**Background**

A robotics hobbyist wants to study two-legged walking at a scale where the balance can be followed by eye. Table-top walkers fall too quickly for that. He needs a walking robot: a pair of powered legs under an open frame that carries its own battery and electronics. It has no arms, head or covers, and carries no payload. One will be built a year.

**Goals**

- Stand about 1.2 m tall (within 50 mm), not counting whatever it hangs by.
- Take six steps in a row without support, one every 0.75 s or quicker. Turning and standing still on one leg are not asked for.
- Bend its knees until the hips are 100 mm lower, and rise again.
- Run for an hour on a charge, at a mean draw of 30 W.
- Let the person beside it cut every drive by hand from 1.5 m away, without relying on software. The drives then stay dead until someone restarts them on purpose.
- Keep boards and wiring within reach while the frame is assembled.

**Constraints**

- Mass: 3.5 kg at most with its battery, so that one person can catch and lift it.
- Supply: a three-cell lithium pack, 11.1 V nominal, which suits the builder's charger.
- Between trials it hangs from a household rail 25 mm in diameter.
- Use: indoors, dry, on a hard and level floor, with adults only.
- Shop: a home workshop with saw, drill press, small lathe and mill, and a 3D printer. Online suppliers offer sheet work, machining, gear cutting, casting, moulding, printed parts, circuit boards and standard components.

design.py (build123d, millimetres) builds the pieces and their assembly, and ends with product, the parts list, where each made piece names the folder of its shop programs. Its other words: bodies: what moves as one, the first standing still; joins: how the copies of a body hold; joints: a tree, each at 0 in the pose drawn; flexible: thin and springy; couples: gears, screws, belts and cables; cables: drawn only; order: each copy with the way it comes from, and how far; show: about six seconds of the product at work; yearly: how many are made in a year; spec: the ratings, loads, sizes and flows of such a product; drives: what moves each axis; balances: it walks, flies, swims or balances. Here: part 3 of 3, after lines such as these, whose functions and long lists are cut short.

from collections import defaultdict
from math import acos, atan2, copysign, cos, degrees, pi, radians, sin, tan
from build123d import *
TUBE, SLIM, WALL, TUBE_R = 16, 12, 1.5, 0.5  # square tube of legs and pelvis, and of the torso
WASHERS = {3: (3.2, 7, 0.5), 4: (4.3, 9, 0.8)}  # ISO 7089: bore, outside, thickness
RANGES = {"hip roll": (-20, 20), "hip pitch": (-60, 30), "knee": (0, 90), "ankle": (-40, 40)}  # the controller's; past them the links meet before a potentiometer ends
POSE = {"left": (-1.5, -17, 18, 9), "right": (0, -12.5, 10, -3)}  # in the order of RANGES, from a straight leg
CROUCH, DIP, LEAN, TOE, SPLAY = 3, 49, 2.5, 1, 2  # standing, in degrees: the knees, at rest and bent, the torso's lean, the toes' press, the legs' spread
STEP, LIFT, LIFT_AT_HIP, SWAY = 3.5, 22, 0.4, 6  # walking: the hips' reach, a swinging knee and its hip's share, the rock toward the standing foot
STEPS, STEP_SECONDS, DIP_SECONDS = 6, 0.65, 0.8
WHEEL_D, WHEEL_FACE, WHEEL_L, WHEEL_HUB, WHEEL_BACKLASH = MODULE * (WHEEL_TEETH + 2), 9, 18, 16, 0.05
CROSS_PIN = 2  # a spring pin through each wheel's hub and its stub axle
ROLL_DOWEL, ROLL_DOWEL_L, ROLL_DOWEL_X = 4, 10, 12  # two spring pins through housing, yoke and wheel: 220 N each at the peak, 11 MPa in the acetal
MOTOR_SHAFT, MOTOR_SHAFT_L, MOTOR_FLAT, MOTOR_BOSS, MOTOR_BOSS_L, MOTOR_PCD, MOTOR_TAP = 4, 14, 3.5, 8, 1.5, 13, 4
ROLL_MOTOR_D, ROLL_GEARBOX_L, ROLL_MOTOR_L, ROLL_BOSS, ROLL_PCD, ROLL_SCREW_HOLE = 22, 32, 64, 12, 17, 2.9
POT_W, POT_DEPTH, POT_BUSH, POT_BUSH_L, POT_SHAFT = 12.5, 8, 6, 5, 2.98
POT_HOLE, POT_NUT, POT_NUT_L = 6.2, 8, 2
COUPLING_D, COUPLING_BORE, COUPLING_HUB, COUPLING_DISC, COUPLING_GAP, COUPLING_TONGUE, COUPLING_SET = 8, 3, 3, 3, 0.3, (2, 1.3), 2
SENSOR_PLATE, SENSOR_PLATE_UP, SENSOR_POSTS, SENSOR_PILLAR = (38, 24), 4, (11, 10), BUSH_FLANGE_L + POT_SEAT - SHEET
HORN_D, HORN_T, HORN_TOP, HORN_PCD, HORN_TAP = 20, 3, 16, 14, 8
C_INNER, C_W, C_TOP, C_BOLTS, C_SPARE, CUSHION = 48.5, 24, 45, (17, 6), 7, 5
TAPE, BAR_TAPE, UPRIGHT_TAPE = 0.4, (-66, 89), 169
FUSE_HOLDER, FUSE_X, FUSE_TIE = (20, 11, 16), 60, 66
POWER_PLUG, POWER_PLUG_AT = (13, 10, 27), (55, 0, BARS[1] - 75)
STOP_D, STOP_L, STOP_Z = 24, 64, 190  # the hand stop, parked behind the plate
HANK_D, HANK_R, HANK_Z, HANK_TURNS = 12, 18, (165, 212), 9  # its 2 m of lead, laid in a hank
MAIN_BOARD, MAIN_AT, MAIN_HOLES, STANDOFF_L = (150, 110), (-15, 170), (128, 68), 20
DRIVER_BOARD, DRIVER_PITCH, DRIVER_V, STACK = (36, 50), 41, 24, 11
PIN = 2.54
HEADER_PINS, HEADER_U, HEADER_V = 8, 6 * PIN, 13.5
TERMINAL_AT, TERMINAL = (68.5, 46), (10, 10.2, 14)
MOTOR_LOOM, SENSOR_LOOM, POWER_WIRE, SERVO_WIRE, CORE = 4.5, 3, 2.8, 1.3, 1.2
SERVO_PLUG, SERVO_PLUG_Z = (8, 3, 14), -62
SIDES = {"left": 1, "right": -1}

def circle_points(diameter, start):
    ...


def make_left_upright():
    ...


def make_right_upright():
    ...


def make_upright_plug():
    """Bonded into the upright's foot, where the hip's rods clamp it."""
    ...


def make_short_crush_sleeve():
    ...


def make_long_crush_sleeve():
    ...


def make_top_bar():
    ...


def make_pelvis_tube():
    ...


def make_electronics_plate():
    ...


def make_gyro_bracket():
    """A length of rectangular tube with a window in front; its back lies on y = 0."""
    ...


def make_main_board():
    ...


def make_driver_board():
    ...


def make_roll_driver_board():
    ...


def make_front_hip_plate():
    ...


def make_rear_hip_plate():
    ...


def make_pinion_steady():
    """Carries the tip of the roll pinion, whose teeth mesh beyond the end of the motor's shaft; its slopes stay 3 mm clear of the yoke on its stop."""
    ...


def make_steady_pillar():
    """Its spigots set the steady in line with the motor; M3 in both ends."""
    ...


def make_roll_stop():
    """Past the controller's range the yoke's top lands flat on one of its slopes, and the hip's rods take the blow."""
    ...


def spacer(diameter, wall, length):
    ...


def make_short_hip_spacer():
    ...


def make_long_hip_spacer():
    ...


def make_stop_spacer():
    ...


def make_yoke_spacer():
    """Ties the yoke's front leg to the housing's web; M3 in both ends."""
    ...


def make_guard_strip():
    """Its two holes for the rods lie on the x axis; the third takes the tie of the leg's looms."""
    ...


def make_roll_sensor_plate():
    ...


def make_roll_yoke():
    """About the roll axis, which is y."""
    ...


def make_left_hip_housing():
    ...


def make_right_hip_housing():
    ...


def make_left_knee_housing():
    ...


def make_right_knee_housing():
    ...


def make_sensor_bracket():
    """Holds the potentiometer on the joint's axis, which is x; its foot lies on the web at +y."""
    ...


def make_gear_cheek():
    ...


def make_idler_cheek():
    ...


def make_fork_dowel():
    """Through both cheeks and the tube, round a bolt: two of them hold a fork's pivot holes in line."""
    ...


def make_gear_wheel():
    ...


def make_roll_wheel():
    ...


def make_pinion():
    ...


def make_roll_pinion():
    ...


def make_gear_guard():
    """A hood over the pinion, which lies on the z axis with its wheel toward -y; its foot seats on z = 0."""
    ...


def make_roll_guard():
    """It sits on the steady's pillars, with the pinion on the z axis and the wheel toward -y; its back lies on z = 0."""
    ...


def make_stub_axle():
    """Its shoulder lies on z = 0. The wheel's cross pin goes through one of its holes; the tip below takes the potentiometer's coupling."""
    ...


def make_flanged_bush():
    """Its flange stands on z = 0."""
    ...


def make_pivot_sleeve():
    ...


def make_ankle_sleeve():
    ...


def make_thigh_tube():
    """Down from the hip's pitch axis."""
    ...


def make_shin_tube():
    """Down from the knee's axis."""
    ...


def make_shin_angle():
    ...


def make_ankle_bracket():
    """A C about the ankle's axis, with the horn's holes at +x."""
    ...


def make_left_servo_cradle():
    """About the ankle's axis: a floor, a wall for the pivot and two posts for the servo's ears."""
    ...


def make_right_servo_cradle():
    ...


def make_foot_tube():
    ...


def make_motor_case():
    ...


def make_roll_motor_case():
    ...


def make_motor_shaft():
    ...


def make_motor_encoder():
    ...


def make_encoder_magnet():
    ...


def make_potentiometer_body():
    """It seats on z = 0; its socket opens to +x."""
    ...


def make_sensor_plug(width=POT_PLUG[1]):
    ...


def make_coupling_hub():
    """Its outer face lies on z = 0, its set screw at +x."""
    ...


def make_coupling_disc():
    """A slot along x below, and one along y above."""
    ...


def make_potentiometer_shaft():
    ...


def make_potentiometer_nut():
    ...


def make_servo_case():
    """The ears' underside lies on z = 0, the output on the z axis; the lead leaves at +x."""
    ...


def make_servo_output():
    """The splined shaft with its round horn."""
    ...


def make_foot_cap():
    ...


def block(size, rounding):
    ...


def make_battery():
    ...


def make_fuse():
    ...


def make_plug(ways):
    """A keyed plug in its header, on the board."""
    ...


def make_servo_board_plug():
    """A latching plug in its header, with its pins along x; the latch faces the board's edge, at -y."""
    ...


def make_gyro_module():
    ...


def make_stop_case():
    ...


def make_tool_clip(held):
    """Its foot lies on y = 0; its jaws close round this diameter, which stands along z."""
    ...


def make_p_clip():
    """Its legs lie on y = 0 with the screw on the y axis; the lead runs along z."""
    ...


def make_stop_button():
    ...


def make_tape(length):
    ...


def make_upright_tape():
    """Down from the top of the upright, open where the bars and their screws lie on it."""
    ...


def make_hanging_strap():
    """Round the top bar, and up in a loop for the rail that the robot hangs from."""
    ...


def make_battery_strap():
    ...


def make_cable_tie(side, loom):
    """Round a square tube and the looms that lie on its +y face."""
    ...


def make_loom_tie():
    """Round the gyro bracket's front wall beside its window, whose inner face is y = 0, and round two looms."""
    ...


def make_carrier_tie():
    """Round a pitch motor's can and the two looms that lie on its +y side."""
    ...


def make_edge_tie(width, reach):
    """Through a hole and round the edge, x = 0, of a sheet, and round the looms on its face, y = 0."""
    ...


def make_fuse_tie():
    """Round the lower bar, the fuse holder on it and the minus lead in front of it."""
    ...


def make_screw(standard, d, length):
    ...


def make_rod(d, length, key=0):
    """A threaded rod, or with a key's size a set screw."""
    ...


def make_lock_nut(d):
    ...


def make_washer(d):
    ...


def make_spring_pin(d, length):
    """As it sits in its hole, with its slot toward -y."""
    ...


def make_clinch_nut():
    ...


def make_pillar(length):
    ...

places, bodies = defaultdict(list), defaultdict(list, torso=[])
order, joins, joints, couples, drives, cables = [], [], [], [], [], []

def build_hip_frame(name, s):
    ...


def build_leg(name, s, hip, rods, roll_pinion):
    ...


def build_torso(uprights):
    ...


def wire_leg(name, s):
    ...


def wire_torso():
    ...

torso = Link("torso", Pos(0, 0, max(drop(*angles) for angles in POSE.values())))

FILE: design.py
board = torso.moved(Pos(MAIN_AT[0], SLIM / 2 - STANDOFF_L, MAIN_AT[1]) * Rot(90, 0, 0))


def bought(piece):
    """The copies of a screw, from the size in its name."""
    standard = {"Button": "ISO7380", "Pivot": "ISO7380", "Pan": "ISO7045", "Motor": "ISO4762", "Horn": "ISO4762", "Set": "ISO4026", "Hip": "ROD"}[piece.split()[0]]
    d, length = map(float, piece.split()[-1][1:].split("x"))
    standard_parts[piece] = {"bought": f"{standard} {piece.split()[-1]}", "finish": "zinc steel"}
    return copies(piece, make_rod(d, length, d / 2 * (standard == "ISO4026")) if standard in ("ISO4026", "ROD") else make_screw(standard, d, length))


def copies(piece, shape):
    return [place * shape for place in places[piece]]


standard_parts = {}

if __name__ == "__main__":
    frames = {name: build_hip_frame(name, s) for name, s in SIDES.items()}
    for name, s in SIDES.items():
        build_leg(name, s, *frames[name][:3])
        wire_leg(name, s)
    build_torso({name: frame[3] for name, frame in frames.items()})
    wire_torso()

    assembly = Compound(children=[
        *copies("Pelvis tube", make_pelvis_tube()),  # Pelvis tube
        *copies("Left upright", make_left_upright()),  # Left upright
        *copies("Right upright", make_right_upright()),  # Right upright
        *copies("Upright plug", make_upright_plug()),  # Upright plug
        *copies("Short crush sleeve", make_short_crush_sleeve()),  # Short crush sleeve
        *copies("Long crush sleeve", make_long_crush_sleeve()),  # Long crush sleeve
        *copies("Top bar", make_top_bar()),  # Top bar
        *copies("Electronics plate", make_electronics_plate()),  # Electronics plate
        *copies("Gyro bracket", make_gyro_bracket()),  # Gyro bracket
        *copies("Main board", make_main_board()),  # Main board
        *copies("Driver board", make_driver_board()),  # Driver board
        *copies("Roll driver board", make_roll_driver_board()),  # Roll driver board
        *copies("Front hip plate", make_front_hip_plate()),  # Front hip plate
        *copies("Rear hip plate", make_rear_hip_plate()),  # Rear hip plate
        *copies("Pinion steady", make_pinion_steady()),  # Pinion steady
        *copies("Steady pillar", make_steady_pillar()),  # Steady pillar
        *copies("Roll stop", make_roll_stop()),  # Roll stop
        *copies("Short hip spacer", make_short_hip_spacer()),  # Short hip spacer
        *copies("Long hip spacer", make_long_hip_spacer()),  # Long hip spacer

        *copies("Stop spacer", make_stop_spacer()),  # Stop spacer
        *copies("Guard strip", make_guard_strip()),  # Guard strip
        *copies("Roll sensor plate", make_roll_sensor_plate()),  # Roll sensor plate
        *copies("Roll yoke", make_roll_yoke()),  # Roll yoke
        *copies("Yoke spacer", make_yoke_spacer()),  # Yoke spacer
        *copies("Left hip housing", make_left_hip_housing()),  # Left hip housing
        *copies("Right hip housing", make_right_hip_housing()),  # Right hip housing
        *copies("Left knee housing", make_left_knee_housing()),  # Left knee housing
        *copies("Right knee housing", make_right_knee_housing()),  # Right knee housing
        *copies("Sensor bracket", make_sensor_bracket()),  # Sensor bracket
        *copies("Gear cheek", make_gear_cheek()),  # Gear cheek
        *copies("Idler cheek", make_idler_cheek()),  # Idler cheek
        *copies("Fork dowel", make_fork_dowel()),  # Fork dowel
        *copies("Gear wheel", make_gear_wheel()),  # Gear wheel
        *copies("Roll wheel", make_roll_wheel()),  # Roll wheel
        *copies("Pinion", make_pinion()),  # Pinion
        *copies("Roll pinion", make_roll_pinion()),  # Roll pinion
        *copies("Gear guard", make_gear_guard()),  # Gear guard
        *copies("Roll guard", make_roll_guard()),  # Roll guard
        *copies("Stub axle", make_stub_axle()),  # Stub axle
        *copies("Flanged bush", make_flanged_bush()),  # Flanged bush
        *copies("Pivot sleeve", make_pivot_sleeve()),  # Pivot sleeve
        *copies("Ankle sleeve", make_ankle_sleeve()),  # Ankle sleeve
        *copies("Thigh tube", make_thigh_tube()),  # Thigh tube
        *copies("Shin tube", make_shin_tube()),  # Shin tube
        *copies("Shin angle", make_shin_angle()),  # Shin angle
        *copies("Ankle bracket", make_ankle_bracket()),  # Ankle bracket
        *copies("Left servo cradle", make_left_servo_cradle()),  # Left servo cradle
        *copies("Right servo cradle", make_right_servo_cradle()),  # Right servo cradle
        *copies("Foot tube", make_foot_tube()),  # Foot tube
        *copies("Gear motor", make_motor_case()),  # Gear motor
        *copies("Motor shaft", make_motor_shaft()),  # Motor shaft
        *copies("Motor encoder", make_motor_encoder()),  # Motor encoder
        *copies("Encoder magnet", make_encoder_magnet()),  # Encoder magnet
        *copies("Knee gear motor", make_motor_case()),  # Knee gear motor
        *copies("Knee motor shaft", make_motor_shaft()),  # Knee motor shaft
        *copies("Knee motor encoder", make_motor_encoder()),  # Knee motor encoder
        *copies("Knee encoder magnet", make_encoder_magnet()),  # Knee encoder magnet
        *copies("Roll gear motor", make_roll_motor_case()),  # Roll gear motor
        *copies("Roll motor shaft", make_motor_shaft()),  # Roll motor shaft
        *copies("Roll motor encoder", make_motor_encoder()),  # Roll motor encoder
        *copies("Roll encoder magnet", make_encoder_magnet()),  # Roll encoder magnet
        *copies("Potentiometer body", make_potentiometer_body()),  # Potentiometer body
        *copies("Potentiometer shaft", make_potentiometer_shaft()),  # Potentiometer shaft
        *copies("Potentiometer nut", make_potentiometer_nut()),  # Potentiometer nut
        *copies("Sensor plug", make_sensor_plug()),  # Sensor plug
        *copies("Coupling hub", make_coupling_hub()),  # Coupling hub
        *copies("Coupling disc", make_coupling_disc()),  # Coupling disc
        *copies("Servo case", make_servo_case()),  # Servo case
        *copies("Servo output", make_servo_output()),  # Servo output
        *copies("Foot cap", make_foot_cap()),  # Foot cap
        *copies("Ankle spacer", spacer(6, 1.4, CUSHION)),  # Ankle spacer
        *copies("Gyro spacer", spacer(6, 1.4, CUSHION)),  # Gyro spacer
        *copies("Gyro module", make_gyro_module()),  # Gyro module
        *copies("Board pillar", make_pillar(STANDOFF_L)),  # Board pillar
        *copies("Sensor pillar", make_pillar(SENSOR_PILLAR)),  # Sensor pillar
        *copies("Driver pillar", make_pillar(STACK)),  # Driver pillar
        *copies("Stacking header", block((PIN, HEADER_PINS * PIN, STACK), 0.2)),  # Stacking header
        *copies("Plug 2-way", make_plug(2)),  # Plug 2-way
        *copies("Plug 3-way", make_plug(3)),  # Plug 3-way
        *copies("Plug 4-way", make_plug(4)),  # Plug 4-way
        *copies("Plug 6-way", make_plug(6)),  # Plug 6-way
        *copies("Servo board plug", make_servo_board_plug()),  # Servo board plug
        *copies("Battery terminal", block(TERMINAL, 0.5)),  # Battery terminal
        *copies("Battery", make_battery()),  # Battery
        *copies("Power plug", block(POWER_PLUG, 1.5)),  # Power plug
        *copies("Fuse holder", block(FUSE_HOLDER, 2)),  # Fuse holder
        *copies("Fuse", make_fuse()),  # Fuse
        *copies("Stop switch case", make_stop_case()),  # Stop switch case
        *copies("Stop button", make_stop_button()),  # Stop button
        *copies("Stop clip", make_tool_clip(STOP_D)),  # Stop clip
        *copies("Hank clip", make_tool_clip(HANK_D)),  # Hank clip
        *copies("Lead clip", make_p_clip()),  # Lead clip
        *copies("Servo plug", block(SERVO_PLUG, 0.4)),  # Servo plug
        *copies("Bar tape", make_tape(BAR_TAPE[1] - BAR_TAPE[0])),  # Bar tape
        *copies("Upright tape", make_upright_tape()),  # Upright tape
        *copies("Hanging strap", make_hanging_strap()),  # Hanging strap
        *copies("Battery strap", make_battery_strap()),  # Battery strap
        *copies("Thigh tie", make_cable_tie(TUBE, MOTOR_LOOM + 0.3)),  # Thigh tie
        *copies("Shin tie", make_cable_tie(TUBE, SENSOR_LOOM + 0.3)),  # Shin tie
        *copies("Pelvis tie", make_cable_tie(TUBE, MOTOR_LOOM + 0.6)),  # Pelvis tie
        *copies("Upright tie", make_cable_tie(SLIM, MOTOR_LOOM + 0.3)),  # Upright tie
        *copies("Green upright tie", make_cable_tie(SLIM, MOTOR_LOOM + 0.3)),  # Green upright tie
        *copies("Loom tie", make_loom_tie()),  # Loom tie
        *copies("Carrier tie", make_carrier_tie()),  # Carrier tie
        *copies("Strip tie", make_edge_tie(MOTOR_LOOM + 0.3, MOTOR_LOOM + 2 * SENSOR_LOOM + 0.7)),  # Strip tie
        *copies("Knee tie", make_edge_tie(SENSOR_LOOM + 0.3, SENSOR_LOOM + 0.3)),  # Knee tie
        *copies("Fuse tie", make_fuse_tie()),  # Fuse tie
        *bought("Hip rod M4x85"),  # Hip rod M4x85
        *bought("Hip rod M4x95"),  # Hip rod M4x95
        *bought("Hip rod M4x160"),  # Hip rod M4x160
        *bought("Pivot screw, thread lock M4x10"),  # Pivot screw, thread lock M4x10
        *bought("Pivot screw M4x16"),  # Pivot screw M4x16
        *bought("Button screw, thread lock M3x5"),  # Button screw, thread lock M3x5
        *bought("Button screw, thread lock M3x6"),  # Button screw, thread lock M3x6
        *bought("Button screw M3x10"),  # Button screw M3x10
        *bought("Button screw, thread lock M3x10"),  # Button screw, thread lock M3x10
        *bought("Button screw M3x16"),  # Button screw M3x16
        *bought("Button screw M3x30"),  # Button screw M3x30
        *bought("Pan screw M3x20"),  # Pan screw M3x20
        *bought("Pan screw M3x25"),  # Pan screw M3x25
        *bought("Pan screw M3x30"),  # Pan screw M3x30
        *bought("Motor screw, thread lock M2x5"),  # Motor screw, thread lock M2x5
        *bought("Motor screw, thread lock M2.5x5"),  # Motor screw, thread lock M2.5x5
        *bought("Horn screw, thread lock M3x6"),  # Horn screw, thread lock M3x6
        *bought("Set screw, thread lock M2x2.5"),  # Set screw, thread lock M2x2.5
        *bought("Set screw, thread lock M2.5x2.5"),  # Set screw, thread lock M2.5x2.5
        *bought("Set screw, thread lock M3x3"),  # Set screw, thread lock M3x3
        *copies("Cross pin", make_spring_pin(CROSS_PIN, WHEEL_HUB)),  # Cross pin
        *copies("Roll dowel", make_spring_pin(ROLL_DOWEL, ROLL_DOWEL_L)),  # Roll dowel
        *copies("Lock nut M3", make_lock_nut(3)),  # Lock nut M3
        *copies("Lock nut M4", make_lock_nut(4)),  # Lock nut M4
        *copies("Clinch nut M4", make_clinch_nut()),  # Clinch nut M4
        *copies("Washer M3", make_washer(3)),  # Washer M3
        *copies("Washer M4", make_washer(4)),  # Washer M4
    ])


def made(material, finish, *names):
    return {name: {"folder": name.lower().replace(" ", "_"), "material": material, "finish": finish} for name in names}


def unit(name, material, finish, grams, *threads):
    return {"bought": name, "material": material, "finish": finish, "grams": grams, **({"threads": list(threads)} if threads else {})}


def thread(d, pitch, at, start, end, male=False):
    return {"male": male, "d": d, "pitch": pitch, "from": [*at, start], "to": [*at, end]}


def stride(swing="left", reach=0, sway=0, lift=0, crouch=CROUCH):
    """One moment of the walk: the swinging leg's hip angle and knee bend, and the body's rock toward the standing foot."""
    move = {}
    for name, s in SIDES.items():
        hip, knee = (reach - lift * LIFT_AT_HIP, lift) if name == swing else (-reach, 0)
        hip, knee = hip - crouch / 2, knee + crouch
        angles = -s * SPLAY - sway * SIDES[swing], hip - LEAN, knee, TOE - hip - knee
        move |= {f"{name} {axis}": angle - drawn for axis, angle, drawn in zip(RANGES, angles, POSE[name])}
    return move


def walk():
    """It stands, bends its knees, and walks in short quick steps: the feet are cylinders, so each step is a fall that the next one catches."""
    moves = [{"move": stride(crouch=knees), "seconds": seconds} for knees, seconds in ((CROUCH, STEP_SECONDS), (DIP, DIP_SECONDS), (CROUCH, DIP_SECONDS))]
    for k in range(STEPS):
        swing = list(SIDES)[k % 2]
        moves += [{"move": stride(swing, *angles), "seconds": STEP_SECONDS / 2} for angles in ((0, SWAY, LIFT), (-STEP * (k < STEPS - 1), 0, 0))]
    return moves


MOTOR = "planetary gear motor 16 mm, 12 V, 6 ohm, 53:1, 225 rpm, 0.2 N m rated at 0.55 A, 0.42 N m peak at 1.2 A, hardened 4 mm shaft in two ball bearings, with open-drain Hall encoder"
KNEE_MOTOR = ("planetary gear motor 16 mm, 12 V, 6 ohm, 90:1 in three hardened steel stages, 132 rpm, 0.34 N m rated at 0.55 A, 0.71 N m peak at 1.2 A, "
              "hardened 4 mm shaft in two ball bearings, with open-drain Hall encoder")
ROLL_MOTOR = "planetary gear motor 22 mm, 12 V, 2.5 ohm, 150:1 in three hardened steel stages, 80 rpm, 1.2 N m rated at 1.2 A, hardened 4 mm shaft in two ball bearings, with open-drain Hall encoder"
POTENTIOMETER = "rotary potentiometer 12.5 mm, 10k linear, conductive plastic, 300 deg, 3 mm shaft, M6 bush, keyed 3-way socket"
COUPLING = "Oldham coupling 8 x 9.6, bores 3 and 3, no backlash, takes 0.7 mm across, 0.3 mm along and 2 deg"
SERVO = "hobby servo standard 60 g, digital, steel gears, 6 V, 2.2 N m and 2.2 A at stall, with potentiometer and round horn"
FUSE = "in-line blade fuse holder with 15 A fuse"
STOP = "hand-held stop switch, latching, normally closed, 24 V 3 A, on a 2 m lead"

product = {
    "name": "Biped walking robot",
    "yearly": 1,
    "pieces": {
        **made("aluminium 6063-T6", "aluminium", "Pelvis tube", "Left upright", "Right upright", "Top bar", "Thigh tube", "Shin tube", "Foot tube", "Short hip spacer", "Long hip spacer",
               "Stop spacer", "Short crush sleeve", "Long crush sleeve", "Gyro bracket"),
        **made("aluminium 6061-T6", "aluminium", "Yoke spacer", "Steady pillar", "Upright plug"),
        **made("aluminium 5052-H32", "aluminium", "Electronics plate", "Front hip plate", "Rear hip plate", "Pinion steady", "Roll stop", "Guard strip", "Roll sensor plate", "Roll yoke",
               "Left hip housing", "Right hip housing", "Left knee housing", "Right knee housing", "Sensor bracket", "Gear cheek", "Idler cheek", "Shin angle", "Ankle bracket", "Left servo cradle", "Right servo cradle"),
        **made("acetal (POM)", "white plastic", "Gear wheel", "Roll wheel"),
        **made("steel C45", "steel", "Pinion", "Roll pinion", "Stub axle", "Pivot sleeve", "Ankle sleeve", "Fork dowel"),
        **made("phosphor bronze", "bronze", "Flanged bush"),
        **made("FR4", "green", "Main board", "Driver board", "Roll driver board"),
        **made("ABS", "black plastic", "Gear guard", "Roll guard"),
        "Gear motor": unit(MOTOR, "steel", "steel", 48, *[thread(2, 0.4, (0, k * MOTOR_PCD / 2), 0, -MOTOR_TAP) for k in (-1, 1)]),
        "Motor shaft": unit(MOTOR, "steel C45", "steel", 2),
        "Motor encoder": unit(MOTOR, "FR4", "dark green plastic", 2),
        "Encoder magnet": unit(MOTOR, "ferrite", "black plastic", 1.2),
        "Knee gear motor": unit(KNEE_MOTOR, "steel", "steel", 48, *[thread(2, 0.4, (0, k * MOTOR_PCD / 2), 0, -MOTOR_TAP) for k in (-1, 1)]),
        "Knee motor shaft": unit(KNEE_MOTOR, "steel C45", "steel", 2),
        "Knee motor encoder": unit(KNEE_MOTOR, "FR4", "dark green plastic", 2),
        "Knee encoder magnet": unit(KNEE_MOTOR, "ferrite", "black plastic", 1.2),
        "Roll gear motor": unit(ROLL_MOTOR, "steel", "steel", 122, *[thread(2.5, 0.45, at, 0, -MOTOR_TAP) for at in circle_points(ROLL_PCD, 45)]),
        "Roll motor shaft": unit(ROLL_MOTOR, "steel C45", "steel", 2),
        "Roll motor encoder": unit(ROLL_MOTOR, "FR4", "dark green plastic", 2),
        "Roll encoder magnet": unit(ROLL_MOTOR, "ferrite", "black plastic", 1.2),
        "Potentiometer body": unit(POTENTIOMETER, "zinc", "zinc steel", 5.5, thread(POT_BUSH, 0.75, (0, 0), 1, POT_BUSH_L, male=True)),
        "Potentiometer shaft": unit(POTENTIOMETER, "stainless steel 303", "steel", 0.6),
        "Potentiometer nut": unit(POTENTIOMETER, "brass", "nickel", 0.5, thread(POT_BUSH, 0.75, (0, 0), 0, POT_NUT_L)),
        "Sensor plug": unit("keyed connector, 3-way plug, 2 mm pitch, 2 A a pin", "PA6", "white plastic", 0.2),
        "Coupling hub": unit(COUPLING, "aluminium", "aluminium", 0.4, {"male": False, "d": COUPLING_SET, "pitch": 0.4,
                                                                       "from": [COUPLING_D / 2, 0, COUPLING_HUB / 2], "to": [COUPLING_BORE / 2, 0, COUPLING_HUB / 2]}),
        "Coupling disc": unit(COUPLING, "acetal (POM)", "black plastic", 0.2),
        "Servo case": unit(SERVO, "PA6-GF30", "black plastic", 58),
        "Servo output": unit(SERVO, "aluminium", "aluminium", 4, thread(3, 0.5, (0, 0), HORN_TOP, HORN_TOP - HORN_TAP),
                             *[thread(3, 0.5, at, HORN_TOP, HORN_TOP - HORN_T) for at in circle_points(HORN_PCD, 0)]),
        "Foot cap": unit("rubber ferrule, open, 16 x 31 x 22", "rubber", "black rubber", 14),
        **{name: unit("round spacer M3 x 5, bore 3.2, outside 6, black anodised aluminium", "aluminium", "black paint", 0.3) for name in ("Ankle spacer", "Gyro spacer")},
        "Gyro module": unit("gyro and accelerometer module, I2C, 3.3 V", "FR4", "red plastic", 3),
        **{f"{name} pillar": unit(f"hexagon pillar M3 x {length:g}, tapped through, nickel-plated brass", "brass", "nickel", round(0.165 * length, 1), thread(3, 0.5, (0, 0), 0, length))
           for name, length in (("Board", STANDOFF_L), ("Sensor", SENSOR_PILLAR), ("Driver", STACK))},
        "Stacking header": unit("pin header and socket 1x8, 2.54 mm pitch, 11 mm high when mated, 3 A a pin", "PBT-GF30", "black plastic", 1),
        **{f"Plug {ways}-way": unit(f"keyed connector, {ways}-way plug and header, 2.54 mm pitch, 4 A a pin", "PA6", "white plastic", 0.3 * ways) for ways in (2, 3, 4, 6)},
        "Servo board plug": unit("JST VH connector, 3-way latching plug and header, 3.96 mm pitch, 10 A a pin", "PA6", "white plastic", 1.8),
        "Battery terminal": unit("screw terminal block, 2-way, 5.08 mm pitch, 17 A", "PA6", "grey plastic", 3),
        "Battery": unit("hard-case battery pack, 3S lithium, 11.1 V, 4 Ah, with protection board and thermistor", "ABS", "black plastic", 350),
        "Power plug": unit("keyed two-pole battery connector, plug and socket, 15 A", "PA6", "white plastic", 5),
        "Fuse holder": unit(FUSE, "PVC", "yellow plastic", 6),
        "Fuse": unit(FUSE, "PA6", "blue plastic", 1),
        "Stop switch case": unit(STOP, "ABS", "yellow plastic", 28),
        "Stop button": unit(STOP, "ABS", "red plastic", 2),
        **{f"{name} clip": unit(f"spring steel tool clip, {held} mm", "spring steel", "zinc steel", grams) | {"flexible": True} for name, held, grams in (("Stop", STOP_D, 2.3), ("Hank", HANK_D, 1.3))},
        "Lead clip": unit("nylon P-clip 3 mm, 10 wide, M3, black", "PA6", "black plastic", 0.5),
        "Servo plug": unit("servo connector, 3-way plug and socket", "PA6", "black plastic", 1),
        **{name: unit("self-adhesive cloth tape, wound on", "fabric", "black fabric", grams) for name, grams in (("Bar tape", 3), ("Upright tape", 3))},
        **{name: unit("hook-and-loop strap, 22 wide", "fabric", "black fabric", 4) for name in ("Hanging strap", "Battery strap")},
        **{f"{name} tie": unit("nylon cable tie, 2.5 wide, 80 N, drawn tight and cut off", "PA6", f"{colour} plastic", 0.3) | {"flexible": True}
           for name, colour in (("Thigh", "white"), ("Shin", "white"), ("Upright", "white"), ("Green upright", "green"), ("Knee", "white"), ("Pelvis", "red"), ("Carrier", "red"),
                                ("Loom", "green"), ("Strip", "black"), ("Fuse", "black"))},
        **standard_parts,
        "Cross pin": unit(f"slotted spring pin ISO 8752 {CROSS_PIN} x {WHEEL_HUB}, heavy duty, 2.82 kN", "spring steel", "oiled spring steel", 0.24),
        "Roll dowel": unit(f"slotted spring pin ISO 8752 {ROLL_DOWEL} x {ROLL_DOWEL_L}, heavy duty, 11.24 kN", "spring steel", "oiled spring steel", 0.58),
        "Lock nut M3": {"bought": "ISO10511 M3", "finish": "zinc steel"},
        "Lock nut M4": {"bought": "ISO10511 M4", "finish": "zinc steel"},
        "Clinch nut M4": {"bought": "CLINCH M4", "finish": "zinc steel"},
        **{f"Washer M{d}": {"bought": f"ISO7089 M{d}", "finish": "zinc steel"} for d in WASHERS},
    },
    "bodies": bodies,
    "joins": joins,
    "joints": joints,
    "couples": couples,
    "drives": drives,
    "balances": True,
    # Rails: battery 11.1 V, through the plug and the 15 A fuse to the main board's terminal.
    #   Drive rail 11.1 V, 9.8 A at most, behind the relay: three driver boards and the servo regulator. The hand stop opens the relay's coil.
    #   Only the arm button sets the latch that holds the relay. The latch is fed through the hand stop, and a diode bars the drive rail from it:
    #   after a stop, and when the pack is plugged in, the drives stay dead, even if a leg is swung and its motor charges the rail.
    #   Servo rail 6 V, 5 A, from the drive rail: both ankle servos, 2.2 A each at stall.
    #   Logic rail 3.3 V, 1 A, ahead of the relay: the controller, the potentiometers, the gyro, and a converter that reads the latch and the drive rail.
    # Each gearmotor and its encoder: one bridge of a driver board (3.6 A, limited to 1.2), a resettable fuse and that board's 5 V, by a six-core loom.
    #   At hip pitch and knee the fuse holds 0.55 A and trips at 1.1. At hip roll, which takes 0.9 A on one leg, it holds 1.5 A and opens only if the limit fails.
    # Each potentiometer: an analogue input, by a three-core loom. Each servo: a timer output, by a three-core loom and its own twisted lead.
    #   The servos' plugs on the main board have a wider pitch than all others, so no sensor's lead goes onto the 6 V rail; plugs that are alike have the same pin-out.
    # Gyro: I2C, by a four-core loom. Stop switch: the relay's coil, by a two-core lead. There are no brakes or fans.
    "cables": cables,
    "order": order,
    "show": walk(),
    "spec": {"grams": 3130, "volts": 11.1, "watts": 30},
}
